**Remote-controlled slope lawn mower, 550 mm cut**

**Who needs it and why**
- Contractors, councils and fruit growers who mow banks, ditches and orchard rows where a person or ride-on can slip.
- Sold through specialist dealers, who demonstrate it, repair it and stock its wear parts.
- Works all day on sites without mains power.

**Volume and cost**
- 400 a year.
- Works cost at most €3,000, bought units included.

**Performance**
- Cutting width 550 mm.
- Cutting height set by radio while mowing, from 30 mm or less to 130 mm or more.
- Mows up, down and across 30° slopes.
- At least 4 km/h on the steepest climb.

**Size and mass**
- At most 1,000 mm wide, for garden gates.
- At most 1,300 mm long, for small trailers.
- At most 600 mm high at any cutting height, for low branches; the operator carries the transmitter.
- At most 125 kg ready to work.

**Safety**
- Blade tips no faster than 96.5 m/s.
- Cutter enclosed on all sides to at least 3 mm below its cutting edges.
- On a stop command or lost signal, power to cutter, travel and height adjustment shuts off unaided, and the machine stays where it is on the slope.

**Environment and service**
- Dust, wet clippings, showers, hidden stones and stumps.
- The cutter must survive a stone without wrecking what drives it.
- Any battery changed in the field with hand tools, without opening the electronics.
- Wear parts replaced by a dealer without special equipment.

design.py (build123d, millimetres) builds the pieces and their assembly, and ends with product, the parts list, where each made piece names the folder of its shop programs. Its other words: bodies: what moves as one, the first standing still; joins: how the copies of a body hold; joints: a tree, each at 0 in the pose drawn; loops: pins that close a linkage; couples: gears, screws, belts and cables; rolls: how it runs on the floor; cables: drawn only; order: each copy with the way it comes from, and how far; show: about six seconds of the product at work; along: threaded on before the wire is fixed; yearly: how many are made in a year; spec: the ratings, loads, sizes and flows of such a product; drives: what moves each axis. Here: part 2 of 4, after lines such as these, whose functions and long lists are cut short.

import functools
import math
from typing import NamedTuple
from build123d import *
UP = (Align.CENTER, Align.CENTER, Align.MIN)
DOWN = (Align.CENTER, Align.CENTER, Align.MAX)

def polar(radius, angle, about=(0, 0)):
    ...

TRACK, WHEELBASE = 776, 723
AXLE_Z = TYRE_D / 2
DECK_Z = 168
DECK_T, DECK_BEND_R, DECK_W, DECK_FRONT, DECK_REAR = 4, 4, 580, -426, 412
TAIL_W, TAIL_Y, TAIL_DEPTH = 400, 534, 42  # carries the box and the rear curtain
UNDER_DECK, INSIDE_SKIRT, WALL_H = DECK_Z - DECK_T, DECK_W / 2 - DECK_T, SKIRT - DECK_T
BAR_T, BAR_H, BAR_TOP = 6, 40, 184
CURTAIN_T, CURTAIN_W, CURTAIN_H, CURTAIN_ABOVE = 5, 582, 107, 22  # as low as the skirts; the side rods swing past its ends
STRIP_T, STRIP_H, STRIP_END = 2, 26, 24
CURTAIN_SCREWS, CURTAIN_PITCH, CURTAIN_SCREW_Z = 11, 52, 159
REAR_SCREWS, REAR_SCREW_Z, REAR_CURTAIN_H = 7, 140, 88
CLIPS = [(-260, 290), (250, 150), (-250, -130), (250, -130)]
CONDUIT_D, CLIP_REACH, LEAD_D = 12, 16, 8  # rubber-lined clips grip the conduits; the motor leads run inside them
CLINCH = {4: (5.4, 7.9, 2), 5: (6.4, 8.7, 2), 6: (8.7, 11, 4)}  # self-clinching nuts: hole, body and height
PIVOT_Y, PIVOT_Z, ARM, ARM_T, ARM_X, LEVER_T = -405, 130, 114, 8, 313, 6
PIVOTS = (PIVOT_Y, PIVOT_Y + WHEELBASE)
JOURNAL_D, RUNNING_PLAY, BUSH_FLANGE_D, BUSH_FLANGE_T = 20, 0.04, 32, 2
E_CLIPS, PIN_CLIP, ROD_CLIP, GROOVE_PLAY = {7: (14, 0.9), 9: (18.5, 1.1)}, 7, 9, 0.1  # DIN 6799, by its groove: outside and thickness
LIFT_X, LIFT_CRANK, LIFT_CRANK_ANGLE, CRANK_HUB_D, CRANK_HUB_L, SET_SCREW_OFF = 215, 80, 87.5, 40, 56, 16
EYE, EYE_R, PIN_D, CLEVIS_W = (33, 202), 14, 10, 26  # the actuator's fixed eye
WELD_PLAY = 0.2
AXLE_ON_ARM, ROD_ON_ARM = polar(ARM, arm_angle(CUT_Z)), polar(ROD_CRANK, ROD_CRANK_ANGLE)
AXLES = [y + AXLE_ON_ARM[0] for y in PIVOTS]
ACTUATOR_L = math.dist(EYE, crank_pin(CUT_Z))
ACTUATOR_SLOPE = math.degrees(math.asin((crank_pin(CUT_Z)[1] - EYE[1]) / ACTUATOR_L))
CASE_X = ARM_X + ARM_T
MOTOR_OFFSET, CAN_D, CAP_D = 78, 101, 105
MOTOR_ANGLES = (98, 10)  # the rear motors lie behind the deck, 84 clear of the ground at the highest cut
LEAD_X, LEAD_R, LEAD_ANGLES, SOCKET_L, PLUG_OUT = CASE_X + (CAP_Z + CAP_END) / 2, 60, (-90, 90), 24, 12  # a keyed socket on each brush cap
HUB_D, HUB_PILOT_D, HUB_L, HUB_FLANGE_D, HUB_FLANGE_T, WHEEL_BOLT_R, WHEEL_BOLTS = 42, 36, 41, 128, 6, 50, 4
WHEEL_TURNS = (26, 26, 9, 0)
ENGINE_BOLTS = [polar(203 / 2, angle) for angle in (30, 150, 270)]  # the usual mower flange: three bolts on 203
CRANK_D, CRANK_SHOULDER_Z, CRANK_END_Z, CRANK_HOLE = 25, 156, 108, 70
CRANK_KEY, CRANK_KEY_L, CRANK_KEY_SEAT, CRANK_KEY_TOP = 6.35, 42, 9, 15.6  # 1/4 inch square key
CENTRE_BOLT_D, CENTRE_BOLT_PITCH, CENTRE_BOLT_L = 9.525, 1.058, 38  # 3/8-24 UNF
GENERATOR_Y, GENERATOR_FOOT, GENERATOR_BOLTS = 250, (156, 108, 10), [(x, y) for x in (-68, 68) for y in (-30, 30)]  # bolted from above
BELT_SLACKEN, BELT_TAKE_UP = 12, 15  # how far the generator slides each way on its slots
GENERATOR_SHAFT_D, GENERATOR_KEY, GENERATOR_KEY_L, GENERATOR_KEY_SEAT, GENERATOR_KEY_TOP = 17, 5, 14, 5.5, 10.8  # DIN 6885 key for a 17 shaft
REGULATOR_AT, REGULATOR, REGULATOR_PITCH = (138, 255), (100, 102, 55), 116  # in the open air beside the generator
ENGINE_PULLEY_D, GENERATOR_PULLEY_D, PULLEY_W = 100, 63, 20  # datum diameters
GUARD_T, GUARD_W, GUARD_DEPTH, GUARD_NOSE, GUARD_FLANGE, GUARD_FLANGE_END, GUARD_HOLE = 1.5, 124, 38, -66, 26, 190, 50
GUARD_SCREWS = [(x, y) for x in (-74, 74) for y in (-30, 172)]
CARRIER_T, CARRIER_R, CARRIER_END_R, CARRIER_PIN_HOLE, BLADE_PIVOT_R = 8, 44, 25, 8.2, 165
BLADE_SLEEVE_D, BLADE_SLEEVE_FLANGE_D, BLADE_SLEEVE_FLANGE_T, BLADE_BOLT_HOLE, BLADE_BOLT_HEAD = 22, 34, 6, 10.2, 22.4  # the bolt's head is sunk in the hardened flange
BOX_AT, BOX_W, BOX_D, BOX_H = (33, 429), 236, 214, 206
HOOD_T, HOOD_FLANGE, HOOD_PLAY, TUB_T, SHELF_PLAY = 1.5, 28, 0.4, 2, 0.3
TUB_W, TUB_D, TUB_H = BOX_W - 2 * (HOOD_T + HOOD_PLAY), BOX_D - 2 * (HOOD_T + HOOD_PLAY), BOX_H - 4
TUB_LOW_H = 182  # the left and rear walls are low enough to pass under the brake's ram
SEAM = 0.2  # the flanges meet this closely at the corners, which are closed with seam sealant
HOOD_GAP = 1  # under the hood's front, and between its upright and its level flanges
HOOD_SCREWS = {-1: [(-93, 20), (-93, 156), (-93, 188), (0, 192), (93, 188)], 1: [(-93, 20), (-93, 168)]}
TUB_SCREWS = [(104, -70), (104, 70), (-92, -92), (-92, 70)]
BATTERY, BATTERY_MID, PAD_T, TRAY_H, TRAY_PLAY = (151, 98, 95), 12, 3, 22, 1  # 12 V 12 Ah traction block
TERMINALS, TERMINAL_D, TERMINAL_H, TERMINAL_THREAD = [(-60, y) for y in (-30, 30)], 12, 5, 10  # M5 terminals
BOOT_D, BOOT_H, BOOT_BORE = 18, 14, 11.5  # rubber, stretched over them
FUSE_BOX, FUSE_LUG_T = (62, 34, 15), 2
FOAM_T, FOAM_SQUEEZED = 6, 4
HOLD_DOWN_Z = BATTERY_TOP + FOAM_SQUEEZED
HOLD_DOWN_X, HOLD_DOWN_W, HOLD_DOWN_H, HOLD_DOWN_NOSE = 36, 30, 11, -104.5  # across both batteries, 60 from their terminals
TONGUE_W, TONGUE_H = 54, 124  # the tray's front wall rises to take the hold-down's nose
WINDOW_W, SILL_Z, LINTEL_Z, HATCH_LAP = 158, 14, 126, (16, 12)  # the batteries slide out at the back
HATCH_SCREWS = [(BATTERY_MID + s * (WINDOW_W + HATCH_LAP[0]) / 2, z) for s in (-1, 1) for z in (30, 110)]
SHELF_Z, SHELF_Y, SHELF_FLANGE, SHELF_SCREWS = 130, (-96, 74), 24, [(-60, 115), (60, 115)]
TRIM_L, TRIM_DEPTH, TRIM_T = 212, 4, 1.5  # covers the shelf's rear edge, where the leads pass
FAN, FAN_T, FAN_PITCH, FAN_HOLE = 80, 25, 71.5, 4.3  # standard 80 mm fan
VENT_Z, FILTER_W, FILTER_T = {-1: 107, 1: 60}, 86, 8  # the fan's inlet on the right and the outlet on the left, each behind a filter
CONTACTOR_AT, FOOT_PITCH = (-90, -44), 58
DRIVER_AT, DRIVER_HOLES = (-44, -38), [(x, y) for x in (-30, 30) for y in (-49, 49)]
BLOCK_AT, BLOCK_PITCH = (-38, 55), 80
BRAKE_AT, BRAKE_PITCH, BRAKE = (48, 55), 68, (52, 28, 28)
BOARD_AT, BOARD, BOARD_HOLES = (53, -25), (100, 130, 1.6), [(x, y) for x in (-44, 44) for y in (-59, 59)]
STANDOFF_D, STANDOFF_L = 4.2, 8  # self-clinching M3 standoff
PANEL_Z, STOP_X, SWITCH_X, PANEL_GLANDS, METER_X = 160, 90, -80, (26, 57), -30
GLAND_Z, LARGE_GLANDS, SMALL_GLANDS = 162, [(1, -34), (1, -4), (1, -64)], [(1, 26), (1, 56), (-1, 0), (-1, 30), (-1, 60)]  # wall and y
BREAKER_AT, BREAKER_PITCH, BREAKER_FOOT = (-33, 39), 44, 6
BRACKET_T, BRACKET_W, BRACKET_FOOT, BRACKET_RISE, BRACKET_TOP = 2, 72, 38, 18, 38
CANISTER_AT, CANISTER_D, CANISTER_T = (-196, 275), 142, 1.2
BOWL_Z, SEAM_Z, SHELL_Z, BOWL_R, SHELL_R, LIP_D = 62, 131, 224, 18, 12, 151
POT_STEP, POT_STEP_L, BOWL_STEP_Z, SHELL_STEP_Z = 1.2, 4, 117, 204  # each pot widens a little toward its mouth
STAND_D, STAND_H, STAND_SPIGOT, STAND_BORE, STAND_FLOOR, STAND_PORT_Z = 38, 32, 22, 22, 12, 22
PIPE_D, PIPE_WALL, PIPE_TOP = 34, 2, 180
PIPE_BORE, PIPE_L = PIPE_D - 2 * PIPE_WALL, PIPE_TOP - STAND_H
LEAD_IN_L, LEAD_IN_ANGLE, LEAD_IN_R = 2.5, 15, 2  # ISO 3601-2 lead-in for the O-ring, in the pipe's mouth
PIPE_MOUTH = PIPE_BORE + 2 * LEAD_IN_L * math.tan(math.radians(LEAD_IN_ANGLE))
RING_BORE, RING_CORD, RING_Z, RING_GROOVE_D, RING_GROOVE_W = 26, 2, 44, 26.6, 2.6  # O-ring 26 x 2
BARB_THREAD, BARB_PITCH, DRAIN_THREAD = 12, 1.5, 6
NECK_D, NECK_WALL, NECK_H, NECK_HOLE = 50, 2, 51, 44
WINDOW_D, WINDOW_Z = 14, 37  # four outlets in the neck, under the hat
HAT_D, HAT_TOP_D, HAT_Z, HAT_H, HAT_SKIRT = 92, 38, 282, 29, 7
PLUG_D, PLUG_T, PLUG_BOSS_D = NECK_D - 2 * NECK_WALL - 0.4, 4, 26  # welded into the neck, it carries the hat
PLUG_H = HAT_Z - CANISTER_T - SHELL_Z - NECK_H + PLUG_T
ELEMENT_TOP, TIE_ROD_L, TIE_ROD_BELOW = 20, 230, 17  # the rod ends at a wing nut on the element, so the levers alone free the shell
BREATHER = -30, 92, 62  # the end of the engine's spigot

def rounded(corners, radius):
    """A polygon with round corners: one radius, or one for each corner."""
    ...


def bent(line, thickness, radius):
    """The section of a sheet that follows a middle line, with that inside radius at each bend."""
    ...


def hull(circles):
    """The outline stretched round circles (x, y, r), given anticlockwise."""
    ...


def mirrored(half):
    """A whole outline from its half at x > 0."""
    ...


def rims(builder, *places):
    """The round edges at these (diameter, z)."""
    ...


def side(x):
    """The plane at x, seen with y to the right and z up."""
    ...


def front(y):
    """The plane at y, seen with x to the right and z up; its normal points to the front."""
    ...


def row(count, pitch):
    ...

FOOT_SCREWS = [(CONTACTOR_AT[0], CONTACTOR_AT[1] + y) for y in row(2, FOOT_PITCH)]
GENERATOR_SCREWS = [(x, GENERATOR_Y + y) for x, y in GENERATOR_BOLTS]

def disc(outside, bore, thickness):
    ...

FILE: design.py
def make_generator():
    """Bought: slotted foot, finned stator, and a cowl whose fan draws air in at the top and drives it out above the foot. Origin on its foot."""
    with BuildPart() as generator:
        with BuildSketch():
            RectangleRounded(*GENERATOR_FOOT[:2], 12)
            with Locations(*[(x, y + (BELT_SLACKEN - BELT_TAKE_UP) / 2) for x, y in GENERATOR_BOLTS]):
                SlotCenterToCenter(BELT_TAKE_UP + BELT_SLACKEN, 6.6, rotation=90, mode=Mode.SUBTRACT)
        extrude(amount=GENERATOR_FOOT[2])
        Cylinder(46, 132, align=UP)
        fillet(rims(generator, (92, 132)), 8)
        with BuildSketch(Plane.XY.offset(42)):
            with PolarLocations(49, 20):
                Rectangle(10, 4)
        extrude(amount=66)
        with BuildSketch(Plane.XY.offset(22)):
            with PolarLocations(34, 16):
                Rectangle(6, 6)
        extrude(amount=110, mode=Mode.SUBTRACT)
        with BuildSketch(Plane.XY.offset(22)):
            with PolarLocations(41, 16):
                Rectangle(14, 6)
        extrude(amount=14, mode=Mode.SUBTRACT)
        Cylinder(10.03, 120, align=UP, mode=Mode.SUBTRACT)
        with Locations((0, 0, 40)):
            Cylinder(30.5, 70, align=UP, mode=Mode.SUBTRACT)
    return generator.part


PULLEY_TOP = CRANK_SHOULDER_Z - DECK_Z


def make_generator_rotor():
    with BuildPart() as rotor:
        with Locations((0, 0, PULLEY_TOP)):
            Cylinder(10, 119.7 - PULLEY_TOP, align=UP)
            Cylinder((GENERATOR_SHAFT_D - RUNNING_PLAY) / 2, PULLEY_W - 0.5, align=DOWN)
        with Locations((0, 0, 40.3)):
            Cylinder(30, 69.4, align=UP)
        with Locations((0, 0, PULLEY_TOP - PULLEY_W)):
            Cylinder(3, 16, align=UP, mode=Mode.SUBTRACT)
        with Locations((GENERATOR_KEY_SEAT, 0, PULLEY_TOP - PULLEY_W / 2)):
            Box(GENERATOR_KEY, GENERATOR_KEY, GENERATOR_KEY_L, align=(Align.MIN, Align.CENTER, Align.CENTER), mode=Mode.SUBTRACT)
    return rotor.part


# ---------------------------------------------------------------- engine (bought): origin on its flange

SHROUD_Z, WALL_TOP, SHOULDER_Z, DOME_Z, GRILLE_Z, GRILLE_R = 204, 234, 248, 279, 295, 94
STARTER_AT, STARTER_R = (-106, -62), 31
HEAD_Y, ROCKER_Y = -198, -222
ROCKER_OUTLINE = [(-55, 133), (20, 131), (24, 173), (102, 168), (101, 38), (55, 35), (-55, 90)]
ROCKER_BOLTS = [(-45, 123), (33, 162), (92, 158), (3, 57)]
DIPSTICK = (Vector(-106, 35, 40), Vector(-135, 35, 180))
TONGUE = mirrored([(42, -222), (47, -178), (62, -115), (GRILLE_R - 8, -38)])


def rocker_flange(y):
    with BuildSketch() as flange:
        add(rounded(ROCKER_OUTLINE, [10, 14, 10, 10, 22, 30, 22]))
        with Locations(ROCKER_BOLTS[3]):
            Circle(10)
    return front(y) * flange.sketch


def make_crankcase():
    with BuildPart() as case:
        Cylinder(114, 40, align=UP)
        extrude(hull([(-128, 100, 28), (-60, 70, 30), (-122, 168, 14)]), 12)
        with Locations((-128, 100), (-122, 168)):
            Cylinder(9, 15, align=UP)
        with BuildSketch(Plane.XY.offset(15)):
            with Locations((-128, 100), (-122, 168)):
                RegularPolygon(7, 6)
        extrude(amount=5)
        extrude(Plane.XY.offset(40) * rounded([(-88, -90), (88, -90), (88, 70), (-88, 70)], 35), 136)
        extrude(Plane.XY.offset(176) * rounded([(-112, -90), (-60, -150), (60, -150), (112, -90), (112, 70), (-112, 70)], 25), SHROUD_Z - 176)
        with Locations(front(-90)):  # barrel and its fins
            with Locations((8, 112)):
                Cylinder(48, 80, align=UP)
        for y in range(-98, -160, -9):
            extrude(front(y) * rounded([(-62, 48), (78, 48), (78, 174), (-62, 174)], 16), 3)
        with Locations(front(BREATHER[1])):
            with Locations((BREATHER[0], BREATHER[2])):
                Cylinder(5, 24, align=UP)
        Cylinder(90, 6, align=UP, mode=Mode.SUBTRACT)
        Cylinder(15.03, SHROUD_Z, align=UP, mode=Mode.SUBTRACT)
        with Locations(*ENGINE_BOLTS):
            Cylinder(4, 22, align=UP, mode=Mode.SUBTRACT)
        with Locations((*STARTER_AT, 40)):
            Cylinder(STARTER_R, SHROUD_Z, align=UP, mode=Mode.SUBTRACT)
    return case.part


def make_cylinder_head():
    with BuildPart() as head:
        extrude(front(-170) * rounded([(-66, 60), (-20, 42), (85, 42), (85, 184), (-66, 184)], 8), -170 - HEAD_Y)
        with BuildSketch(Plane.XY.offset(168)):  # fins along its top
            with Locations((8, -178)):
                with GridLocations(10, 0, 14, 1):
                    Rectangle(6, 22)
        extrude(amount=20, mode=Mode.SUBTRACT)
        extrude(front(HEAD_Y + 8) * rounded([(-60, 137), (17, 137), (17, 177), (-60, 177)], 8), 10, mode=Mode.SUBTRACT)
        extrude(rocker_flange(HEAD_Y), HEAD_Y - ROCKER_Y)
        with BuildSketch(front(HEAD_Y + 8)):  # head bolt and spark plug
            with Locations((-45, 156)):
                RegularPolygon(8, 6)
            with Locations((-12, 151)):
                RegularPolygon(11, 6)
        extrude(amount=9)
        with Locations(side(-66)):  # exhaust port
            with Locations((-184, 100)):
                Cylinder(13, 4, align=DOWN)
    return head.part


def make_valve_cover():
    foot = [(-44, 118), (30, 120), (38, 160), (94, 156), (94, 46), (56, 43), (-44, 93)]
    shoulder = [(-43, 116), (31, 116), (41, 157), (88, 154), (88, 54), (52, 50), (-43, 95)]
    crown = [(-38, 113), (32, 110), (46, 151), (78, 149), (78, 66), (48, 61), (-38, 99)]
    with BuildPart() as cover:
        extrude(rocker_flange(ROCKER_Y), 3)
        loft([front(ROCKER_Y - out) * rounded(ring, [6, 20, 14, 14, 18, 25, 8]) for out, ring in ((3, foot), (22, shoulder), (29, crown))])
        with BuildSketch(front(ROCKER_Y - 3)):
            with Locations(*ROCKER_BOLTS):
                RegularPolygon(5.5, 6)
        extrude(amount=6)
    return cover.part


def make_plug_cap():
    with BuildPart() as cap:
        with Locations((8, -208, 137)):
            Cylinder(9, 50, align=UP)
            Cylinder(6, SHROUD_Z - 137, align=UP)
        with Locations(front(HEAD_Y - 1)):
            with Locations((-4, 151)):
                Cylinder(8, 14, align=UP)
    return cap.part


def make_muffler():
    """The silencer in its slotted guard, with the outlet on the right."""
    x0, x1, y0, y1, z0, z1 = -163, -70, -243, -108, 32, 158
    with BuildPart() as muffler:
        with Locations(((x0 + x1) / 2, (y0 + y1) / 2, z0)):
            Box(x1 - x0, y1 - y0, z1 - z0, align=UP)
        fillet(muffler.edges().filter_by(lambda edge: edge.center().X < x1 - 1), 11)
        with BuildSketch(side(x0 + 30)):  # the seam between the guard's two pressings
            with Locations(((y0 + y1) / 2, (z0 + z1) / 2)):
                Rectangle(y1 - y0, z1 - z0)
                RectangleRounded(y1 - y0 - 2, z1 - z0 - 2, 10, mode=Mode.SUBTRACT)
        extrude(amount=1, mode=Mode.SUBTRACT)
        with Locations((x1, -184, z1)):  # a stepped crescent over the exhaust flange
            Cone(38, 42, 2, align=DOWN, mode=Mode.SUBTRACT)
            Cone(24, 32, 6, align=DOWN, mode=Mode.SUBTRACT)
        with BuildSketch(front(y0)):  # its rivets
            with Locations((x0 + 24, z0 + 16), (x0 + 24, z1 - 20)):
                Circle(2)
        extrude(amount=1)
        with BuildSketch(front(y0)):
            with Locations((x1 - 30, (z0 + z1) / 2)):
                with GridLocations(28, 10.5, 2, 10):
                    SlotOverall(23, 5.5)
        extrude(amount=-8, mode=Mode.SUBTRACT)
        with BuildSketch(Plane.XY.offset(z1)):
            with Locations((-116, -222)):
                with PolarLocations(7, 6):
                    SlotOverall(7, 2.5)
        extrude(amount=-3, mode=Mode.SUBTRACT)
        with BuildSketch(side(x0)):
            with Locations(*[(y, z) for k, y in enumerate((-124, -137, -150)) for z in range(52 + 7 * (k % 2), 105 - 12 * k, 14)], *[(y, z) for y in (-212, -225) for z in (52, 66)]):
                Circle(4)
            with Locations((-164, 116)):
                Circle(11)
        extrude(amount=8, mode=Mode.SUBTRACT)
        extrude(side(x0) * hull([(-182, 122, 7), (-224, 108, 7), (-198, 92, 20)]), -2)
        extrude(side(x0 - 2) * rounded([(-186, 100), (-200, 114), (-218, 92), (-202, 76)], [8, 8, 0, 0]), -13)
        fillet(muffler.edges().group_by(Axis.X)[0].sort_by(Axis.Z)[1:], 5)
        with BuildSketch(side(x0 - 2)):  # the deflector's screws
            with Locations((-183, 121), (-223, 108)):
                Circle(4)
                RegularPolygon(1.7, 6, mode=Mode.SUBTRACT)
        extrude(amount=-3)
    return muffler.part


def make_carburettor():
    with BuildPart() as carburettor:
        with Locations(side(85)):
            with Locations((-182, 86)):
                Cylinder(13, 95, align=UP)
        with Locations((124, -184, 50)):
            Cylinder(19, 26, align=UP)
            Cylinder(5, 7, align=DOWN)
        fillet(rims(carburettor, (38, 50)), 5)
        with Locations((124, -184, 76)):
            Cylinder(24, 8, align=UP)
            Cylinder(16, 23, align=UP)
        with BuildSketch(side(150)):  # flange toward the air box
            with Locations((-182, 86)):
                SlotOverall(50, 27)
        extrude(amount=6)
        with Locations(front(-184)):  # idle and mixture screws, and the bowl's drain
            with Locations((113, 92), (136, 88)):
                Cylinder(4, 22, align=UP)
            with Locations((133, 55)):
                Cylinder(3.5, 23, align=UP)
        with BuildLine():  # throttle spindle and governor rod
            FilletPolyline((112, -184, 95), (112, -184, 178), (108, -212, 178), (36, -206, 178), radius=4)
        with BuildSketch(Plane((112, -184, 95))):
            Circle(1.2)
        sweep()
    return carburettor.part


def make_air_box():
    with BuildPart() as box:
        extrude(front(-30) * rounded([(126, 100), (180, 100), (180, 58), (206, 58), (206, 168), (126, 168)], [6, 0, 4, 0, 0, 8]), 168)
        extrude(side(206) * rounded([(-203, 50), (-12, 50), (-12, 176), (-203, 176)], 16), 8)
        extrude(side(214) * rounded([(-200, 53), (-15, 53), (-15, 173), (-200, 173)], 16), 26)
        fillet(box.edges().group_by(Axis.X)[-1], 8)
        extrude(side(198) * rounded([(-200, 55), (-24, 55), (-24, 171), (-200, 171)], 12), 8)
        with BuildSketch(side(209)):  # the joint of box and lid
            add(rounded([(-203, 50), (-12, 50), (-12, 176), (-203, 176)], 16))
            add(rounded([(-201, 52), (-14, 52), (-14, 174), (-201, 174)], 14), mode=Mode.SUBTRACT)
        extrude(amount=1.5, mode=Mode.SUBTRACT)
        for y in (-75, -155):  # the lid's two catches, each between two ribs
            extrude(front(y + 14) * rounded([(196, 168), (222, 168), (222, 182), (204, 182)], [0, 0, 2, 2]), 28)
            for rib in (y + 18, y - 16):
                extrude(front(rib) * rounded([(186, 168), (222, 168), (222, 185), (210, 185)], [0, 0, 2, 2]), 2)
        extrude(front(-89) * rounded([(212, 174), (218, 174), (218, 180), (212, 180)], 2), 52)
        with BuildSketch(front(-198)):  # air inlets
            with Locations((188, 80)):
                with GridLocations(0, 12, 1, 3):
                    Rectangle(8, 10)
        extrude(amount=-8, mode=Mode.SUBTRACT)
    return box.part


def shroud_ring(z, inset):
    half = [(42, -219 + inset), (88 - inset * 0.6, -196 + inset), (112 - inset, -135), (136 - inset, -22), (134 - inset, 12), (112 - inset, 40)]
    return Plane.XY.offset(z) * rounded(mirrored(half), [0, 45, 150, 60, 10, 0, 0, 10, 60, 150, 45, 0])


def tank_ring(z, inset):
    half = [(116 - inset, 20), (143 - inset, 68), (141 - inset, 135 - inset / 2), (100 - inset / 2, 192 - inset)]
    return Plane.XY.offset(z) * rounded(mirrored(half), [0, 10, 20, 25, 25, 20, 10, 0])


def dome_ring(z, radius, nose):
    return Plane.XY.offset(z) * hull([(0, 0, radius), (0, -nose + radius * 0.45, radius * 0.45)])


@functools.cache
def top_cover_room():
    """What the black top cover takes out of the red shroud."""
    with BuildPart() as room:
        extrude(Plane.XY.offset(SHROUD_Z) * rounded(TONGUE, 0), GRILLE_Z)
        with Locations((0, 0, SHROUD_Z)):
            Cylinder(GRILLE_R, GRILLE_Z, align=UP)
    return room.part


def make_shroud():
    """The red fan housing, and the cover over the tank behind it."""
    with BuildPart() as shroud:
        loft([shroud_ring(SHROUD_Z, 0), shroud_ring(WALL_TOP, 2), shroud_ring(SHOULDER_Z, 20)], ruled=True)
        loft([tank_ring(SHROUD_Z, 0), tank_ring(WALL_TOP + 3, 2), tank_ring(SHOULDER_Z + 3, 17)], ruled=True)
        loft([dome_ring(SHOULDER_Z - 4, 114, 160), dome_ring(SHOULDER_Z + 16, 108, 138), dome_ring(DOME_Z, GRILLE_R + 2, 108)])
        add(top_cover_room(), mode=Mode.SUBTRACT)
    return shroud.part


def make_top_cover():
    """Recoil housing with its honeycomb grille, and the louvred tongue that runs down over the cylinder."""
    ridge = [(-221, SHROUD_Z), (-220, 237), (-178, 262), (-108, 287), (-60, GRILLE_Z - 2), (0, GRILLE_Z - 2), (0, SHROUD_Z)]
    radii = [0, 8, 150, 150, 60, 0, 0]
    with BuildPart() as scoops:
        for s in (-1, 1):
            extrude(Plane.XY.offset(SHROUD_Z) * rounded([(s * 13, -200), (s * 32, -198), (s * 57, -88), (s * 26, -96)], 4), GRILLE_Z)
        extrude(side(0) * rounded([(y, z - 4) for y, z in ridge], radii), GRILLE_R, both=True, mode=Mode.SUBTRACT)
    with BuildPart() as cover:
        extrude(side(0) * rounded(ridge, radii), GRILLE_R, both=True)
        add(top_cover_room(), mode=Mode.INTERSECT)
        add(scoops.part, mode=Mode.SUBTRACT)
        revolve(Plane.XZ * rounded([(0, SHROUD_Z), (GRILLE_R, SHROUD_Z), (GRILLE_R, DOME_Z + 4), (GRILLE_R - 7, GRILLE_Z), (0, GRILLE_Z)], [0, 0, 0, 4, 0]), Axis.Z)
        Cylinder(GRILLE_R - 10, GRILLE_Z - 3, align=UP, mode=Mode.SUBTRACT)
        with BuildSketch(Plane.XY.offset(GRILLE_Z)):
            for k, radius in enumerate((46, 54, 62, 70, 78)):
                with PolarLocations(radius, 28, 180 / 28 * (k % 2)):
                    RegularPolygon(2.4 + radius / 30, 6)
        extrude(amount=-4, mode=Mode.SUBTRACT)
        with Locations((0, 0, GRILLE_Z)):
            Cylinder(38, 1.5, align=UP)
        with BuildSketch(Plane.XY.offset(GRILLE_Z)):
            for s in (-1, 1):
                with Locations((s * 42, -106)):
                    Circle(6)
                for k in range(5):
                    with Locations((s * (35 - 2.4 * k), -128 - 12 * k)):
                        Rectangle(22 - k, 5)
        extrude(amount=-55, mode=Mode.SUBTRACT)
    return cover.part


def make_pull_handle():
    """Origin on the crankshaft's axis; the rope leaves along +x."""
    with BuildPart() as handle:
        with BuildSketch(front(0)):
            with Locations((186, 270)):
                SlotOverall(28, 18, rotation=50)
        extrude(amount=48, both=True)
        with BuildSketch(side(GRILLE_R)) as root:
            with Locations((0, 286)):
                Circle(5)
        with BuildSketch(side(184)) as neck:
            with Locations((0, 272)):
                Ellipse(14, 7)
        loft()
    return handle.part


def make_fuel_tank():
    with BuildPart() as tank:
        extrude(Plane.XY.offset(SHROUD_Z) * rounded(mirrored([(134, 72), (132, 135), (95, 184)]), 22), -104)
        fillet(tank.edges().group_by(Axis.Z)[0], 18)
    return tank.part


def make_fuel_cap():
    with BuildPart() as cap:
        with BuildSketch():
            Circle(26)
            with PolarLocations(28, 10):
                Circle(4, mode=Mode.SUBTRACT)
        extrude(amount=16)
    return cap.part


def make_starter():
    """Origin at its lower end."""
    with BuildPart() as starter:
        Cylinder(STARTER_R, 125, align=UP)
        with Locations(side(-STARTER_R + 2)):
            with Locations((0, 20)):
                Cylinder(7, 14, align=DOWN)
    return starter.part


def make_starter_boot():
    """Over the solenoid's terminal, with the lead that runs up the starter. Origin on the starter's axis."""
    with BuildPart() as boot:
        with Locations(side(-STARTER_R)):
            Cylinder(9, 21, align=DOWN)
        fillet(boot.edges().filter_by(GeomType.CIRCLE).sort_by(Axis.X)[0], 6)
        with Locations(Plane((-STARTER_R - 12, 0, 0), z_dir=(1, 0, 9))):
            Cone(7, 4, 36, align=UP)
            Cylinder(2.5, 80, align=UP)
    return boot.part


def make_starter_hood():
    with BuildPart() as hood:
        Cylinder(STARTER_R, 6, align=UP)
        Cylinder(STARTER_R - 6, SHROUD_Z - 165, align=UP)
    return hood.part


def make_dipstick():
    foot, top = DIPSTICK
    with BuildPart() as dipstick:
        with Locations(Plane(top, z_dir=top - foot)):
            Cylinder(10, (top - foot).length + 10, align=DOWN)
            Cylinder(19, 14, align=DOWN)
            Box(34, 9, 14, align=UP)
        split(bisect_by=Plane.XY.offset(foot.Z))
    return dipstick.part


def make_crankshaft():
    """Keyed and tapped below, with flywheel and fan above."""
    end = CRANK_END_Z - DECK_Z
    with BuildPart() as crank:
        with Locations((0, 0, PULLEY_TOP)):
            Cylinder(15, SHROUD_Z + 10 - PULLEY_TOP, align=UP)
            Cylinder((CRANK_D - RUNNING_PLAY) / 2, PULLEY_TOP - end, align=DOWN)
        with Locations((0, 0, SHROUD_Z + 0.3)):
            Cylinder(78, 40, align=UP)
            Cylinder(28, 78, align=UP)
            with PolarLocations(60, 12):
                Box(34, 3, 68, align=UP)
        with Locations((0, 0, end)):
            Cylinder(CENTRE_BOLT_D / 2, 28, align=UP, mode=Mode.SUBTRACT)
        with Locations((CRANK_KEY_SEAT, 0, end + 3)):
            Box(CRANK_KEY, CRANK_KEY, CRANK_KEY_L, align=(Align.MIN, Align.CENTER, Align.MIN), mode=Mode.SUBTRACT)
    return crank.part


# ---------------------------------------------------------------- control box

def vent_slots(count, pitch, width):
    """Level slots that fill the fan's circle."""
    with BuildSketch() as slots:
        for up in row(count, pitch):
            with Locations((0, up)):
                SlotOverall(2 * round(math.sqrt((FAN / 2 - 2) ** 2 - up**2)), width)
    return slots.sketch


def make_box_tub():
    """Floor, both side walls and the rear wall, with its switches and the batteries' window; the right wall carries the fan."""
    wall, back, mid, relief = (TUB_W - TUB_T) / 2, (TUB_D - TUB_T) / 2, TUB_T / 2, 2 * TUB_T + 1
    with BuildPart() as tub:
        extrude(front(TUB_D / 2 - relief) * bent([(wall, TUB_LOW_H), (wall, mid), (-wall, mid), (-wall, TUB_H)], TUB_T, TUB_T), TUB_D - relief - TUB_T)
        extrude(side(0) * bent([(0, mid), (back, mid), (back, TUB_LOW_H)], TUB_T, TUB_T), TUB_W / 2 - relief, both=True)
        with Locations((0, back, relief)):  # above the bends' reliefs the walls close the corners
            Box(TUB_W - 2 * (TUB_T + SEAM), TUB_T, TUB_LOW_H - relief, align=UP)
        for s, height in ((-1, TUB_H), (1, TUB_LOW_H)):
            with Locations((s * wall, TUB_D / 2 - relief, relief)):
                Box(TUB_T, 2 * (relief - TUB_T), height - relief, align=UP)
        with BuildSketch(front(TUB_D / 2)):
            with Locations((BATTERY_MID, (SILL_Z + LINTEL_Z) / 2)):
                RectangleRounded(WINDOW_W, LINTEL_Z - SILL_Z, 3)
            with Locations(*HATCH_SCREWS):
                Circle(CLINCH[5][0] / 2)
            with Locations((STOP_X, PANEL_Z)):
                Circle(11.15)  # IEC 60947 panel hole, 22.3
            with Locations(*[(x, PANEL_Z) for x in PANEL_GLANDS]):
                Circle(10.2)
            with Locations((SWITCH_X, PANEL_Z)):
                Rectangle(19.2, 12.9)
            with Locations((METER_X, PANEL_Z)):
                Rectangle(45.2, 26.2)
        extrude(amount=TUB_T, mode=Mode.SUBTRACT)
        with Locations(*TUB_SCREWS):
            Hole(3.3, TUB_T)
        with Locations(*FOOT_SCREWS):
            Hole(2.75, TUB_T)
        for s, screws in HOOD_SCREWS.items():
            with BuildSketch(side(0)):
                with Locations(*screws):
                    Circle(CLINCH[5][0] / 2)
                with Locations(*SHELF_SCREWS):
                    Circle(2.75)
                with Locations(*[(y, GLAND_Z) for wall_side, y in LARGE_GLANDS + SMALL_GLANDS if wall_side == s]):
                    Circle(10.2)
                with Locations((0, VENT_Z[s])):
                    add(vent_slots(9, 8, 5))
                    with GridLocations(FAN_PITCH, FAN_PITCH, 2, 2):
                        Circle(2.6 if s < 0 else 2.05)  # the filter's screws cut into the fan, or into this wall
            extrude(amount=s * BOX_W, mode=Mode.SUBTRACT)
    return tub.part


def make_box_hood():
    """Front and top in one, with flanges all round that lap over the tub's walls."""
    t, relief, hem = HOOD_T, 2 * HOOD_T + 1, BOX_H - HOOD_FLANGE
    x, y, z = (BOX_W - t) / 2, (BOX_D - t) / 2, BOX_H - t / 2
    with BuildPart() as hood:
        extrude(side(0) * bent([(y, hem), (y, z), (-y, z), (-y, HOOD_GAP)], t, t), BOX_W / 2 - relief, both=True)
        extrude(front(0) * bent(mirrored([(x, hem), (x, z)]), t, t), BOX_D / 2 - relief, both=True)
        extrude(Plane.XY.offset(HOOD_GAP) * bent(mirrored([(x, HOOD_FLANGE - BOX_D / 2), (x, -y)]), t, t), hem - 2 * HOOD_GAP)
        with Locations((0, y, hem), (0, -y, hem)):  # below the bends' reliefs the flanges close the corners
            Box(BOX_W - 2 * (t + SEAM), t, HOOD_FLANGE - relief, align=UP)
        with Locations((x, 0, hem), (-x, 0, hem)):
            Box(t, BOX_D - 2 * t, HOOD_FLANGE - relief, align=UP)
        for s, screws in HOOD_SCREWS.items():
            with BuildSketch(side(0)):
                with Locations(*screws):
                    Circle(2.75)
            extrude(amount=s * BOX_W, mode=Mode.SUBTRACT)
        with Locations((*BREAKER_AT, BOX_H)):
            with GridLocations(BREAKER_PITCH, 0, 2, 1):
                Hole(CLINCH[4][0] / 2, t)
    return hood.part


def make_battery_tray():
    """Spot-welded to the tub's floor; it keeps both batteries in place. Its rear lip is level with the sill."""
    t, tongue = HOOD_T, HOLD_DOWN_X - BATTERY_MID
    x, y = BATTERY[0] / 2 + TRAY_PLAY + t / 2, BATTERY[1] + 1.5 * TRAY_PLAY + t / 2
    with BuildPart() as tray:
        extrude(front(0) * bent(mirrored([(x, TRAY_H), (x, t / 2)]), t, t), y - 2.5 * t, both=True)
        extrude(side(0) * bent([(y, SILL_Z - TUB_T), (y, t / 2), (-y, t / 2), (-y, TRAY_H)], t, t), x - 2.5 * t, both=True)
        with BuildSketch(front(t / 2 - y)):
            add(rounded([(tongue + dx, z) for dx, z in mirrored([(TONGUE_W / 2, TRAY_H), (TONGUE_W / 2, TONGUE_H)])], [0, 4, 4, 0]))
            with Locations((tongue, HOLD_DOWN_Z - TUB_T + HOLD_DOWN_H)):
                Rectangle(HOLD_DOWN_W + 1, HOLD_DOWN_H + 1, align=(Align.CENTER, Align.MAX), mode=Mode.SUBTRACT)
        extrude(amount=t)
    return tray.part


def make_battery_pad():
    with BuildPart() as pad:
        with BuildSketch():
            RectangleRounded(BATTERY[0] - 2, 2 * BATTERY[1] - 2, 5)
        extrude(amount=PAD_T)
    return pad.part

def make_hold_down():
    """A channel welded to the hatch; its nose hooks into the tray. Origin under it, over the batteries' joint."""
    wall, mid = (HOLD_DOWN_W - TUB_T) / 2, TUB_T / 2
    with BuildPart() as bar:
        extrude(front(TUB_D / 2) * bent(mirrored([(wall, HOLD_DOWN_H), (wall, mid)]), TUB_T, TUB_T), TUB_D / 2 - HOLD_DOWN_NOSE)
        with BuildSketch(side(0)):  # a lead-in, which draws it down on the foam
            add(rounded([(HOLD_DOWN_NOSE, HOLD_DOWN_H), (HOLD_DOWN_NOSE, HOLD_DOWN_H - FOAM_T + FOAM_SQUEEZED), (HOLD_DOWN_NOSE + 3, HOLD_DOWN_H)], 0))
        extrude(amount=HOLD_DOWN_W, both=True, mode=Mode.SUBTRACT)
    return bar.part


def make_battery_hatch():
    """Origin on its inner face, under the middle of the box; x is the box's."""
    with BuildPart() as hatch:
        with BuildSketch():
            with Locations((BATTERY_MID, (SILL_Z + LINTEL_Z) / 2)):
                RectangleRounded(WINDOW_W + 2 * HATCH_LAP[0], LINTEL_Z - SILL_Z + 2 * HATCH_LAP[1], 5)
            with Locations(*HATCH_SCREWS):
                Circle(2.75, mode=Mode.SUBTRACT)
        extrude(amount=-TUB_T)
    return hatch.part


def make_foam_strip():
    """As it comes off the roll. Origin on its adhesive face."""
    with BuildPart() as foam:
        Box(HOLD_DOWN_W - 10, 2 * BATTERY[1] - 16, FOAM_T, align=DOWN)
    return foam.part


def make_edge_trim():
    """Origin on the shelf's top, at its rear edge."""
    with BuildPart() as trim:
        with BuildSketch(side(0)):
            add(rounded([(-TRIM_DEPTH, TRIM_T), (-TRIM_DEPTH, -TUB_T - TRIM_T), (TRIM_T, -TUB_T - TRIM_T), (TRIM_T, TRIM_T)], [0, 0, 2, 2]))
            Rectangle(TRIM_DEPTH, TUB_T, align=Align.MAX, mode=Mode.SUBTRACT)
        extrude(amount=TRIM_L / 2, both=True)
    return trim.part


SHELF_THREADS = [(DRIVER_AT[0] + x, DRIVER_AT[1] + y) for x, y in DRIVER_HOLES] + [(at[0] + x, at[1]) for at, pitch in ((BLOCK_AT, BLOCK_PITCH), (BRAKE_AT, BRAKE_PITCH)) for x in row(2, pitch)]
STANDOFFS = [(BOARD_AT[0] + x, BOARD_AT[1] + y) for x, y in BOARD_HOLES]


def make_shelf():
    """Carries the electronics over the batteries, and is notched round the fan and the tub's nuts. Origin on its top."""
    wall, mid = TUB_W / 2 - 1.5 * TUB_T - SHELF_PLAY, -TUB_T / 2
    with BuildPart() as shelf:
        extrude(front(SHELF_Y[1]) * bent(mirrored([(wall, -SHELF_FLANGE), (wall, mid)]), TUB_T, TUB_T), SHELF_Y[1] - SHELF_Y[0])
        with BuildSketch():
            with Locations((-wall, 0)):
                RectangleRounded(2 * FAN_T + 4, FAN + 4, 3)
            with Locations(*[(s * wall, SHELF_Y[0]) for s in (-1, 1)]):
                RectangleRounded(14, 24, 2)
        extrude(amount=-SHELF_FLANGE, mode=Mode.SUBTRACT)
        with Locations(*SHELF_THREADS):
            Hole(CLINCH[4][0] / 2, TUB_T)
        with Locations(*STANDOFFS):
            Hole(STANDOFF_D / 2, TUB_T)
        with BuildSketch(side(0)):
            with Locations(*[(y, z - SHELF_Z) for y, z in SHELF_SCREWS]):
                Circle(CLINCH[5][0] / 2)
        extrude(amount=BOX_W, both=True, mode=Mode.SUBTRACT)
    return shelf.part


def make_receiver_bracket():
    """Its foot lies under the breaker. Origin between the breaker's screws."""
    t, back = BRACKET_T, BRACKET_FOOT / 2 + 2
    line = [(-BRACKET_FOOT / 2, t / 2), (back, t / 2), (back, BRACKET_RISE - t / 2), (back + BRACKET_TOP, BRACKET_RISE - t / 2)]
    with BuildPart() as bracket:
        extrude(side(0) * bent(line, t, t), BRACKET_W / 2, both=True)
        with GridLocations(BREAKER_PITCH, 0, 2, 1):
            Hole(2.25)
    return bracket.part


BOARD_PLUGS = {  # where each lead meets the board
    "supply": (-30, 57), "stop": (-14, 57), "contactor": (6, 57), "fan": (20, 57), "meter": (31, 57),
    "actuator": (42, 22), "engine": (42, -14), "receiver": (-44, -14), "driver": (-44, -40)}


def make_relay_board():
    with BuildPart() as board:
        Box(*BOARD, align=UP)
        with Locations(*BOARD_HOLES):
            Hole(1.6)
    return board.part


def make_battery():
    with BuildPart() as battery:
        Box(*BATTERY, align=UP)
        fillet(battery.edges().filter_by(Axis.Z), 3)
        with Locations(*[(x, y, BATTERY[2]) for x, y in TERMINALS]):
            Cylinder(TERMINAL_D / 2, TERMINAL_H, align=UP)
        with Locations(*[(x, y, BATTERY[2] + TERMINAL_H) for x, y in TERMINALS]):
            Hole(2.5, TERMINAL_THREAD)
    return battery.part


def make_pole_boot():
    """Pushed over a terminal and its lug; the lead leaves at +x."""
    with BuildPart() as boot:
        Cylinder(BOOT_D / 2, BOOT_H, align=UP)
        fillet(rims(boot, (BOOT_D, BOOT_H)), 2)
        with Locations(side(0)):
            with Locations((0, BOOT_H / 2 - 1)):
                Cylinder(5.5, 15, align=UP)
                Cylinder(4, 15, align=UP, mode=Mode.SUBTRACT)
        Cylinder(BOOT_BORE / 2, BOOT_H - 2, align=UP, mode=Mode.SUBTRACT)
    return boot.part


def make_terminal_fuse():
    """Screwed to the plus terminal, which it shrouds. Origin under that terminal."""
    with BuildPart() as fuse:
        with Locations((FUSE_BOX[0] / 2 - 13, 0)):
            Box(*FUSE_BOX, align=UP)
        fillet(fuse.edges().group_by(Axis.Z)[-1], 2)
        Cylinder(TERMINAL_D / 2 + 0.3, TERMINAL_H, align=UP, mode=Mode.SUBTRACT)
        with Locations((0, 0, FUSE_BOX[2])):
            CounterBoreHole(2.75, 5.5, FUSE_BOX[2] - TERMINAL_H - FUSE_LUG_T)
    return fuse.part


def footed(length, width, holes, hole_d):
    """The 4 mm foot of a bought unit."""
    with BuildSketch() as foot:
        RectangleRounded(length, width, 3)
        with Locations(*holes):
            Circle(hole_d / 2, mode=Mode.SUBTRACT)
    return foot.sketch


DRIVER_POSTS = [(x, 34) for x in row(6, 12)]  # plus, minus, right side's motors, left side's motors


def make_motor_driver():
    with BuildPart() as driver:
        extrude(footed(76, 110, DRIVER_HOLES, 4.5), 4)
        Box(76, 84, 20, align=UP)
        with Locations((0, -12, 20)):
            with GridLocations(9, 0, 8, 1):
                Box(3, 58, 10, align=UP)
        with Locations(*[(x, y, 20) for x, y in DRIVER_POSTS]):
            Cylinder(4, 6, align=UP)
    return driver.part


def make_distribution_block():
    with BuildPart() as block:
        extrude(footed(BLOCK_PITCH + 12, 26, [(x, 0) for x in row(2, BLOCK_PITCH)], 4.5), 4)
        Box(66, 26, 20, align=UP)
        with Locations((0, 0, 20)):
            with GridLocations(12, 12, 5, 2):
                Cylinder(3, 3, align=UP)
    return block.part


def make_contactor():
    with BuildPart() as contactor:
        extrude(footed(42, FOOT_PITCH + 14, [(0, y) for y in row(2, FOOT_PITCH)], 5.5), 4)
        Cylinder(21, 46, align=UP)
        with Locations((0, 0, 46)):
            with GridLocations(0, 20, 1, 2):
                Cylinder(4, 10, align=UP)
    return contactor.part


BRAKE_POSTS = [(x, -6) for x in row(6, 9)]  # from the driver, to the front motor and to the rear one: the right side's, then the left side's


def make_brake_relay():
    with BuildPart() as relay:
        extrude(footed(BRAKE_PITCH + 10, BRAKE[1], [(x, 0) for x in row(2, BRAKE_PITCH)], 4.5), 4)
        Box(*BRAKE, align=UP)
        with Locations(*[(x, y, BRAKE[2]) for x, y in BRAKE_POSTS]):
            Cylinder(3, 4, align=UP)
    return relay.part


def make_regulator():
    """Potted in a finned casting."""
    width, length, height = REGULATOR
    with BuildPart() as regulator:
        extrude(footed(40, REGULATOR_PITCH + 12, [(0, y) for y in row(2, REGULATOR_PITCH)], 5.5), 4)
        Box(width, length, 22, align=UP)
        with GridLocations((width - 3) / 11, 0, 12, 1):
            Box(3, length, height, align=UP)
    return regulator.part


def make_fan_filter():
    """Origin on the wall."""
    with BuildPart() as guard:
        with BuildSketch():
            RectangleRounded(FILTER_W, FILTER_W, 5)
            add(vent_slots(13, 5.5, 3.5), mode=Mode.SUBTRACT)
            with GridLocations(FAN_PITCH, FAN_PITCH, 2, 2):
                Circle(2.6, mode=Mode.SUBTRACT)
        extrude(amount=FILTER_T)
        Cylinder(FAN / 2 - 1, FILTER_T - 2, align=UP, mode=Mode.SUBTRACT)
    return guard.part


def make_fan():
    with BuildPart() as fan:
        with BuildSketch():
            RectangleRounded(FAN, FAN, 4)
            Circle(38, mode=Mode.SUBTRACT)
            Circle(16)
            with PolarLocations(27, 7):
                Rectangle(26, 3, rotation=25)
            with GridLocations(FAN_PITCH, FAN_PITCH, 2, 2):
                Circle(FAN_HOLE / 2, mode=Mode.SUBTRACT)
        extrude(amount=FAN_T)
    return fan.part


def make_stop_button():
    """Panel face at z = 0, contacts below."""
    with BuildPart() as button:
        revolve(Plane.XZ * rounded([(0, -44), (11, -44), (11, 0), (15, 0), (15, 10), (9, 10), (9, 16), (20, 16), (20, 28), (0, 28)], [0] * 8 + [7, 0]), Axis.Z)
    return button.part


def make_main_switch():
    with BuildPart() as switch:
        Box(19, 12.7, 11, align=DOWN)
        Box(7.8, 4.8, 17, align=DOWN)
        Box(21, 15, 2, align=UP)
        extrude(front(0) * rounded([(-8, 2), (8, 2), (8, 5)], 0), 5, both=True)
    return switch.part


def make_battery_meter():
    with BuildPart() as meter:
        Box(45, 26, 18, align=DOWN)
        Box(48, 29, 3, align=UP)
        extrude(front(0) * rounded(mirrored([(23.2, -TUB_T), (22.5, -10)]), 0), 4, both=True)  # its two catches
        with Locations((0, 0, 3)):
            Box(36, 16, 1, mode=Mode.SUBTRACT)
    return meter.part


def make_breaker():
    with BuildPart() as breaker:
        Box(68, 32, 22, align=UP)
        fillet(breaker.edges().filter_by(Axis.X).group_by(Axis.Z)[-1], 3)
        with Locations((4, 0, 22)):
            Box(22, 8, 4, align=UP)
        with Locations((0, 0, 22)):
            with GridLocations(BREAKER_PITCH, 0, 2, 1):
                CounterBoreHole(2.25, 4.5, 22 - BREAKER_FOOT)
    return breaker.part


def make_terminal_boot():
    with BuildPart() as boot:
        Box(9, 26, 19, align=UP)
        fillet(boot.edges().group_by(Axis.X)[0], 3)
    return boot.part


def make_receiver():
    with BuildPart() as receiver:
        Box(76, 32, 15, align=UP)
        chamfer(receiver.edges().group_by(Axis.Z)[-1], 3)
    return receiver.part


def make_gland(clamps):
    with BuildPart() as gland:
        Cylinder(10, 9, align=DOWN)
        with BuildSketch():
            RegularPolygon(12, 6, major_radius=False)
        extrude(amount=4)
        Cylinder(11.5, 22, align=UP)
        fillet(rims(gland, (23, 22)), 4)
        Hole(clamps / 2 + 0.2)
    return gland.part


def make_conduit_clip():
    """P-clip with its lining: origin under its screw, the conduit passes at +x."""
    inside = CONDUIT_D / 2
    with BuildPart() as clip:
        with BuildSketch(front(0)):
            with Locations((CLIP_REACH / 2 - 3, 1)):
                Rectangle(CLIP_REACH + 8, 2)
            with Locations((CLIP_REACH, inside + 2.2)):
                Circle(inside + 2)
                Circle(inside, mode=Mode.SUBTRACT)
        extrude(amount=6, both=True)
        Hole(3.3)
    return clip.part


# ---------------------------------------------------------------- oil separator

def spun(line, radii):
    """The section of a spun sheet along its middle line (r, z)."""
    return Plane.XZ * bent(line, CANISTER_T, radii)


def pot_line(hole, step, depth):
    """Floor, stepped wall and lip of a pot whose floor's outside lies at z = 0."""
    mid, wall = CANISTER_T / 2, (CANISTER_D - CANISTER_T) / 2
    return [(hole / 2, mid), (wall - POT_STEP, mid), (wall - POT_STEP, step - POT_STEP_L), (wall, step), (wall, depth - mid), (LIP_D / 2, depth - mid)]


BOWL_LINE, BOWL_RADII = pot_line(PIPE_D + WELD_PLAY, BOWL_STEP_Z - BOWL_Z, SEAM_Z - BOWL_Z), [BOWL_R, 4, 4, 2.5]
SHELL_LINE, SHELL_RADII = pot_line(NECK_HOLE, SHELL_Z - SHELL_STEP_Z, SHELL_Z - SEAM_Z), [SHELL_R, 4, 4, 2.5]
HAT_LINE, HAT_RADII = [(4.25, CANISTER_T / 2), (HAT_TOP_D / 2, CANISTER_T / 2), (HAT_D / 2, HAT_H - HAT_SKIRT), (HAT_D / 2, HAT_H)], [5, 5]


def make_canister_bowl():
    with BuildPart() as bowl:
        revolve(spun(BOWL_LINE, BOWL_RADII), Axis.Z)
    return bowl.part


def make_canister_shell():
    """Drawn mouth up, as it is spun."""
    with BuildPart() as shell:
        revolve(spun(SHELL_LINE, SHELL_RADII), Axis.Z)
    return shell.part


def make_canister_hat():
    """Drawn mouth up, as it is spun."""
    with BuildPart() as hat:
        revolve(spun(HAT_LINE, HAT_RADII), Axis.Z)
    return hat.part


def make_canister_neck():
    """Reaches up into the hat."""
    with BuildPart() as neck:
        Cylinder(NECK_D / 2, NECK_H, align=UP)
        Hole(NECK_D / 2 - NECK_WALL)
        with Locations(side(0), front(0)):
            with Locations((0, WINDOW_Z)):
                Hole(WINDOW_D / 2, NECK_D)
    return neck.part


def make_neck_plug():
    with BuildPart() as plug:
        Cylinder(PLUG_D / 2, PLUG_T, align=UP)
        Cylinder(PLUG_BOSS_D / 2, PLUG_H, align=UP)
        Hole(4)
        chamfer(rims(plug, (PLUG_BOSS_D, PLUG_H), (PLUG_D, 0)), 0.5)
    return plug.part


def make_canister_pipe():
    """Origin in its mouth, which is wider than the stand's O-ring and eases it into the bore. The ring is greased."""
    with BuildPart() as pipe:
        Cylinder(PIPE_D / 2, PIPE_L, align=UP)
        Hole(PIPE_BORE / 2)
        Cone(PIPE_MOUTH / 2, PIPE_BORE / 2, LEAD_IN_L, align=UP, mode=Mode.SUBTRACT)
        fillet(rims(pipe, (PIPE_BORE, LEAD_IN_L)), LEAD_IN_R)
    return pipe.part


STAND_SPIGOT_D = PIPE_BORE - 0.3


def make_canister_stand():
    """Leads the fumes from the hose at +x up the pipe; a screw at the front drains what condenses on the way."""
    top = STAND_H + STAND_SPIGOT
    with BuildPart() as stand:
        Cylinder(STAND_D / 2, STAND_H, align=UP)
        Cylinder(STAND_SPIGOT_D / 2, top, align=UP)
        chamfer(rims(stand, (STAND_SPIGOT_D, top), (STAND_D, 0)), 1)
        with Locations((0, 0, STAND_FLOOR)):
            Cylinder(STAND_BORE / 2, top, align=UP, mode=Mode.SUBTRACT)
        Hole(4)
        with BuildSketch(Plane.XY.offset(RING_Z)):
            Circle(STAND_D / 2)
            Circle(RING_GROOVE_D / 2, mode=Mode.SUBTRACT)
        extrude(amount=RING_GROOVE_W / 2, both=True, mode=Mode.SUBTRACT)
        for plane, thread in ((side(0), BARB_THREAD), (front(0), DRAIN_THREAD)):
            with Locations(plane):
                with Locations((0, STAND_PORT_Z)):
                    Cylinder(thread / 2, STAND_D, align=UP, mode=Mode.SUBTRACT)
    return stand.part


def make_o_ring():
    with BuildPart() as ring:
        Torus((RING_BORE + RING_CORD) / 2, RING_CORD / 2)
    return ring.part


def make_filter_element():
    """Wire mesh in a cage: the oil mist settles on it and drips into the bowl. Three fins steady the shell. Origin where it sits on the pipe."""
    with BuildPart() as element:
        with Locations((0, 0, ELEMENT_TOP)):
            Cylinder(60, 105, align=DOWN)
            with PolarLocations(CANISTER_D / 2 - CANISTER_T - 0.5, 3):
                Box(12, 2, 30, align=(Align.MAX, Align.CENTER, Align.MAX))
        Cylinder(PIPE_D / 2 + 0.2, 90, align=DOWN, mode=Mode.SUBTRACT)
        Hole(4.25)
    return element.part


def make_band_half():
    """Half of the grooved band round both lips; its toggle lever draws it to the other half. Origin in the seam."""
    lip = LIP_D / 2
    with BuildPart() as band:
        with BuildSketch(Plane.XZ):
            add(rounded([(lip - 2, -4), (lip + 2, -4), (lip + 2, 4), (lip - 2, 4)], [0, 3, 3, 0]))
            with Locations((lip - 2, 0)):
                Rectangle(4.4, 2 * CANISTER_T, mode=Mode.SUBTRACT)
        revolve(axis=Axis.Z, revolution_arc=180)
    return band.part


def make_band_lever():
    lip = LIP_D / 2
    with BuildPart() as lever:
        extrude(front(13) * rounded([(lip + 0.5, 10), (lip + 7, 8), (lip + 5, -20), (lip - 1, -42), (lip - 3, -40), (lip + 0.5, -18)], 0), 12)
        for y in (14, 0.5):  # its wire loop
            extrude(front(y) * bent([(lip + 3, 14), (lip + 8.5, 6), (lip + 5.5, -22)], 2, 3), 1.5)
        extrude(front(14) * Pos(lip + 3, 14) * rounded([(-2, -5), (1, -5), (1, 1), (-2, 1)], 0.8), 15)
        add(make_band_half(), mode=Mode.SUBTRACT)
    return lever.part


def make_hose_barb():
    with BuildPart() as barb:
        Cylinder(6, 8, align=DOWN)
        with BuildSketch():
            RegularPolygon(7.5, 6, major_radius=False)
        extrude(amount=5)
        Cylinder(5, 22, align=UP)
        Hole(3.75)
    return barb.part


# ---------------------------------------------------------------- transmitter (bought): origin under its face

GIMBALS, GIMBAL_R = [(x, 108) for x in (-57, 57)], 28
DISPLAY_Z, FACE_TOGGLES, KNOBS = 36, [(x, 151) for x in (-61, 61)], [(x, 151) for x in (-12, 12)]
FACE_OUT = 5
SHOULDER_TOGGLES = [Pos(s * 78, 22, 162) * Rot(0, s * 15, 0) for s in (-1, 1)]


def make_transmitter():
    outline, corners = mirrored([(66, 3), (89, 22), (92, 110), (87, 157), (42, 172)]), [20, 30, 200, 20, 40, 40, 20, 200, 30, 20]
    face = mirrored([(40, 64), (62, 64), (85, 80), (86, 140), (76, 158), (30, 165)])
    with BuildPart() as body:
        extrude(front(0) * rounded(outline, corners), -46)
        fillet(body.edges().filter_by(Plane.XZ), 11)
        with BuildSketch(front(23)):  # the seam between its shells
            Rectangle(400, 400)
            offset(rounded(outline, corners), -0.8, mode=Mode.SUBTRACT)
        extrude(amount=0.8, mode=Mode.SUBTRACT)
        extrude(front(2) * rounded(face, 8), 2 + FACE_OUT)
        with BuildSketch(front(0)):  # bezel round the display and its keys
            with Locations((0, DISPLAY_Z)):
                RectangleRounded(118, 52, 8)
                RectangleRounded(110, 45, 5, mode=Mode.SUBTRACT)
        extrude(amount=2)
        with BuildSketch(front(-FACE_OUT)):  # the toggles' sunken panels, and the seams of the middle one
            for s in (-1, 1):
                add(rounded([(s * 40, 142), (s * 81, 141), (s * 73, 156), (s * 34, 161)], 2))
                with Locations((s * 22, 64)):
                    Rectangle(0.8, 76, align=(Align.CENTER, Align.MIN))
            with Locations(*FACE_TOGGLES):
                Circle(6, mode=Mode.SUBTRACT)
        extrude(amount=-0.8, mode=Mode.SUBTRACT)
        extrude(front(8) * rounded(mirrored([(40, 165), (31, 188)]), [0, 7, 7, 0]), -24)
        extrude(front(8) * Pos(0, 180) * rounded(mirrored([(22, -5), (22, 5)]), 4.5), -0.8, mode=Mode.SUBTRACT)  # the lamps' window
        extrude(front(42) * bent(mirrored([(48, 150), (48, 179)]), 3, 6), -3)  # carrying handle
        with Locations(*SHOULDER_TOGGLES):
            Cylinder(7, 14, align=DOWN)
        with GridLocations(120, 0, 2, 1):
            Box(14, 40, 10, align=(Align.CENTER, Align.MIN, Align.MIN))
        with BuildSketch(front(-FACE_OUT)):
            with Locations(*GIMBALS):
                Circle(GIMBAL_R)
        extrude(amount=-16, mode=Mode.SUBTRACT)
        with BuildSketch(front(-FACE_OUT)):  # neck-strap eye, power slide and trims
            with Locations((0, 92)):
                SlotOverall(18, 7)
            with Locations((0, 76)):
                RectangleRounded(14, 14, 3)
            with Locations((-17, 88), (17, 88)):
                SlotOverall(14, 5, rotation=90)
            with Locations((-48, 71), (48, 71)):
                SlotOverall(14, 5)
        extrude(amount=3)
        with BuildSketch(front(0)):  # grip grooves
            with Locations((-76, 42), (76, 42)):
                with GridLocations(0, 11, 1, 4):
                    Rectangle(36, 2)
        extrude(amount=-2, mode=Mode.SUBTRACT)
    return body.part


def make_gimbal():
    """Origin on the floor of its well."""
    with BuildPart() as gimbal:
        Cylinder(GIMBAL_R, 15, align=UP)
        with Locations((0, 0, 3)):
            Cone(16, GIMBAL_R - 2, 12, align=UP, mode=Mode.SUBTRACT)
        with Locations((0, 0, 3)):
            Box(38, 20, 9, align=UP)
    return gimbal.part


def make_stick():
    with BuildPart() as stick:
        Cylinder(2, 14, align=UP)
        with Locations((0, 0, 14)):
            Cylinder(4.5, 16, align=UP)
    return stick.part


def make_toggle():
    with BuildPart() as toggle:
        Cylinder(6, 3, align=UP)
        Cone(1.5, 2.5, 18, align=UP)
    return toggle.part


def make_knob():
    with BuildPart() as knob:
        Cone(7, 5.5, 10, align=UP)
    return knob.part


def make_display():
    with BuildPart() as display:
        Box(68, 38, 1.5, align=UP)
    return display.part


def make_keypad():
    with BuildPart() as keypad:
        with BuildSketch():
            RectangleRounded(16, 42, 4)
        extrude(amount=1.5)
        with GridLocations(0, 13, 1, 3):
            Cylinder(4.5, 4, align=UP)
    return keypad.part


def make_name_plate():
    with BuildPart() as plate:
        extrude(rounded(mirrored([(11, -22), (18, -12), (19, 20)]), 2), 1)
    return plate.part


# ---------------------------------------------------------------- standard parts

def make_hex_screw(d, length):
    flats, high = {6: (10, 4), 8: (13, 5.3), CENTRE_BOLT_D: (14.3, 6)}[d]
    with BuildPart() as screw:
        with BuildSketch():
            RegularPolygon(flats / 2, 6, major_radius=False)
        extrude(amount=high)
        Cylinder(d / 2, length, align=DOWN)
    return screw.part


def make_round_screw(d, length, head, high, edge, key):
    with BuildPart() as screw:
        Cylinder(head / 2, high, align=UP)
        fillet(rims(screw, (head, high)), edge)
        Cylinder(d / 2, length, align=DOWN)
        with BuildSketch(Plane.XY.offset(high)):
            RegularPolygon(key / 2, 6, major_radius=False)
        extrude(amount=-high * 0.6, mode=Mode.SUBTRACT)
    return screw.part


def make_button_screw(d, length):
    return make_round_screw(d, length, *{6: (10.5, 3.3, 2.8, 4), 8: (14, 4.4, 3.8, 5)}[d])


def make_pan_screw(d, length):
    return make_round_screw(d, length, *{3: (5.6, 2.4, 1.2, 2), 4: (8, 3.1, 1.6, 2.5), 4.8: (9.1, 4, 2, 3), 5: (9.5, 3.7, 2, 3)}[d])


def make_nut(d, flats, high, collar=0):
    with BuildPart() as nut:
        with BuildSketch():
            RegularPolygon(flats / 2, 6, major_radius=False)
        extrude(amount=high)
        if collar:
            Cylinder(flats * 0.46, high + collar, align=UP)
        Hole(d / 2)
    return nut.part


def make_lock_nut(d):
    return make_nut(d, *{8: (13, 6.8, 2.4), 10: (16, 8.4, 3), 12: (18, 10.8, 3.6)}[d])


def make_wing_nut():
    with BuildPart() as nut:
        Cone(8, 6.5, 10.4, align=UP)
        extrude(front(0) * rounded(mirrored([(6, 4), (20, 16), (14, 20.8), (5, 10)]), 0), 1.6, both=True)
        Hole(4)
    return nut.part


def make_clinch_nut(d):
    hole, body, high = CLINCH[d]
    with BuildPart() as nut:
        Cylinder(body / 2, high, align=UP)
        Cylinder(hole / 2, 0.9, align=DOWN)
        Hole(d / 2)
    return nut.part


WASHER_T = 1.6


def make_washer(d):
    return disc(*{6: (12, 6.4, WASHER_T), 8: (16, 8.4, WASHER_T)}[d])


def make_key(size, length):
    """Origin on its seat, at one end."""
    with BuildPart() as key:
        Box(size, size, length, align=(Align.MIN, Align.CENTER, Align.MIN))
    return key.part


def make_set_screw():
    with BuildPart() as screw:
        Cylinder(3, 6, align=DOWN)
        chamfer(rims(screw, (6, -6)), 0.6)
        with BuildSketch():
            RegularPolygon(1.5, 6, major_radius=False)
        extrude(amount=-2.3, mode=Mode.SUBTRACT)
    return screw.part


def make_pin(d, length):
    with BuildPart() as pin:
        Cylinder(d / 2, length, align=UP)
        chamfer(pin.edges().filter_by(GeomType.CIRCLE), min(0.6, d / 6))
    return pin.part


def make_tie_rod():
    with BuildPart() as rod:
        Cylinder(4, TIE_ROD_L, align=DOWN)
    return rod.part


def make_e_clip(size):
    outside, thickness = E_CLIPS[size]
    with BuildPart() as clip:
        Cylinder(outside / 2, thickness, align=UP)
        Hole(size / 2)
        Box(outside, 0.85 * size, 4, align=(Align.MIN, Align.CENTER, Align.CENTER), mode=Mode.SUBTRACT)
    return clip.part


def make_blade_bolt():
    """Origin on its head's face."""
    with BuildPart() as screw:
        Cylinder(5, 35, align=DOWN)
        Cone(5, BLADE_BOLT_HEAD / 2, BLADE_BOLT_HEAD / 2 - 5, align=DOWN)
        with BuildSketch():
            RegularPolygon(3, 6, major_radius=False)
        extrude(amount=-3.6, mode=Mode.SUBTRACT)
    return screw.part


# ---------------------------------------------------------------- places

def across(s, x, y, z, angle=0):
    """On the right (s = -1) or left (s = 1): z points outward, x lies at that angle from the rear toward the top."""
    return Location(Plane((s * x, y, z), (0, *polar(1, angle)), (s, 0, 0)))


def on_deck(x, y, up=0):
    return Location((x, y, DECK_Z + up))


def under(x, y, z):
    """For a screw that goes in from below."""
    return Location((x, y, z), (180, 0, 0))


def boxed(x, y, z):
    return on_deck(BOX_AT[0] + x, BOX_AT[1] + y, z)


def box_side(s, x, y, z):
    return boxed(0, 0, 0) * across(s, x, y, z)


def box_rear(x, inward=0):
    return boxed(x, TUB_D / 2 - inward, PANEL_Z) * Rot(-90, 0, 0)


SIDES = (-1, 1)
CORNERS = [(s, end) for end in (0, 1) for s in SIDES]  # front right, front left, rear right, rear left
FLIP = Rot(180, 0, 0)


def at_socket(s, end):
    return across(1, s * LEAD_X, *polar(MOTOR_OFFSET, MOTOR_ANGLES[end], (AXLES[end], AXLE_Z)), LEAD_ANGLES[end])


def pole_at(n):
    """The terminals from front to rear: plus, the two that are linked, and minus, which comes out of the hatch first."""
    return BATTERY_MID + TERMINALS[0][0], row(2, BATTERY[1])[n // 2] + TERMINALS[n % 2][1]


BOOT_TURNS = {1: 90, 2: -90, 3: -120}  # by terminal; the minus lead leaves forward, so that it passes the window's side


if __name__ == "__main__":
    def at_pivots(x, on_arm=(0, 0)):
        return [across(s, x, PIVOTS[end] + on_arm[0], PIVOT_Z + on_arm[1]) for s, end in CORNERS]

    def at_wheels(x):
        return [across(s, x, AXLES[end], AXLE_Z, 180 - turn) for (s, end), turn in zip(CORNERS, WHEEL_TURNS)]

    def plate_at(s, x, thickness, y, z):
        return Location(side(s * (x + thickness / 2) - thickness / 2)) * Pos(y, z)

    def each(places, piece):
        return [place * piece for place in places]

    gears = [across(s, CASE_X, AXLES[end], AXLE_Z, MOTOR_ANGLES[end]) for s, end in CORNERS]
    motors = [place * Pos(MOTOR_OFFSET, 0) for place in gears]
    tyres = [across(1, s * TRACK / 2, AXLES[end], AXLE_Z, 180 - turn) for (s, end), turn in zip(CORNERS, WHEEL_TURNS)]
    wheel_bolts = [place * Pos(*polar(WHEEL_BOLT_R, k * 360 / WHEEL_BOLTS)) for place in at_wheels(TRACK / 2) for k in range(WHEEL_BOLTS)]
    rod_pins = [place * FLIP for place in at_pivots(ARM_X, ROD_ON_ARM)]
    rear_shaft = across(1, LIFT_X, PIVOTS[1], PIVOT_Z)
    actuator = across(1, LIFT_X, *EYE, ACTUATOR_SLOPE)
    eyes = [actuator, actuator * Pos(ACTUATOR_L, 0)]
    front_row, rear_row = Location(front(DECK_FRONT)) * Pos(0, CURTAIN_SCREW_Z), Location(Plane((0, TAIL_Y, REAR_SCREW_Z), (-1, 0, 0), (0, 1, 0)))
    front_screws = [front_row * Pos(x, 0, BAR_T + CURTAIN_T + STRIP_T) for x in row(CURTAIN_SCREWS, CURTAIN_PITCH)]
    rear_screws = [rear_row * Pos(x, 0, CURTAIN_T + STRIP_T) for x in row(REAR_SCREWS, CURTAIN_PITCH)]
    engine, generator, cutter = on_deck(0, 0), on_deck(0, GENERATOR_Y), Rot(0, 0, 90)
    blades = [cutter * Rot(0, 0, turn) * Pos(BLADE_PIVOT_R, 0) for turn in (0, 180)]
    engine_bolts, generator_bolts = [under(x, y, UNDER_DECK) for x, y in ENGINE_BOLTS], [on_deck(x, y, GENERATOR_FOOT[2]) for x, y in GENERATOR_SCREWS]
    guard_screws = [under(x, y, UNDER_DECK - GUARD_T) for x, y in GUARD_SCREWS]
    clips = [on_deck(x, y) * Rot(0, 0, 180 * (x < 0)) for x, y in CLIPS]
    sockets = [at_socket(s, end) for s, end in CORNERS]
    large_glands, small_glands = [[box_side(s, TUB_W / 2, y, GLAND_Z) for s, y in places] for places in (LARGE_GLANDS, SMALL_GLANDS)]
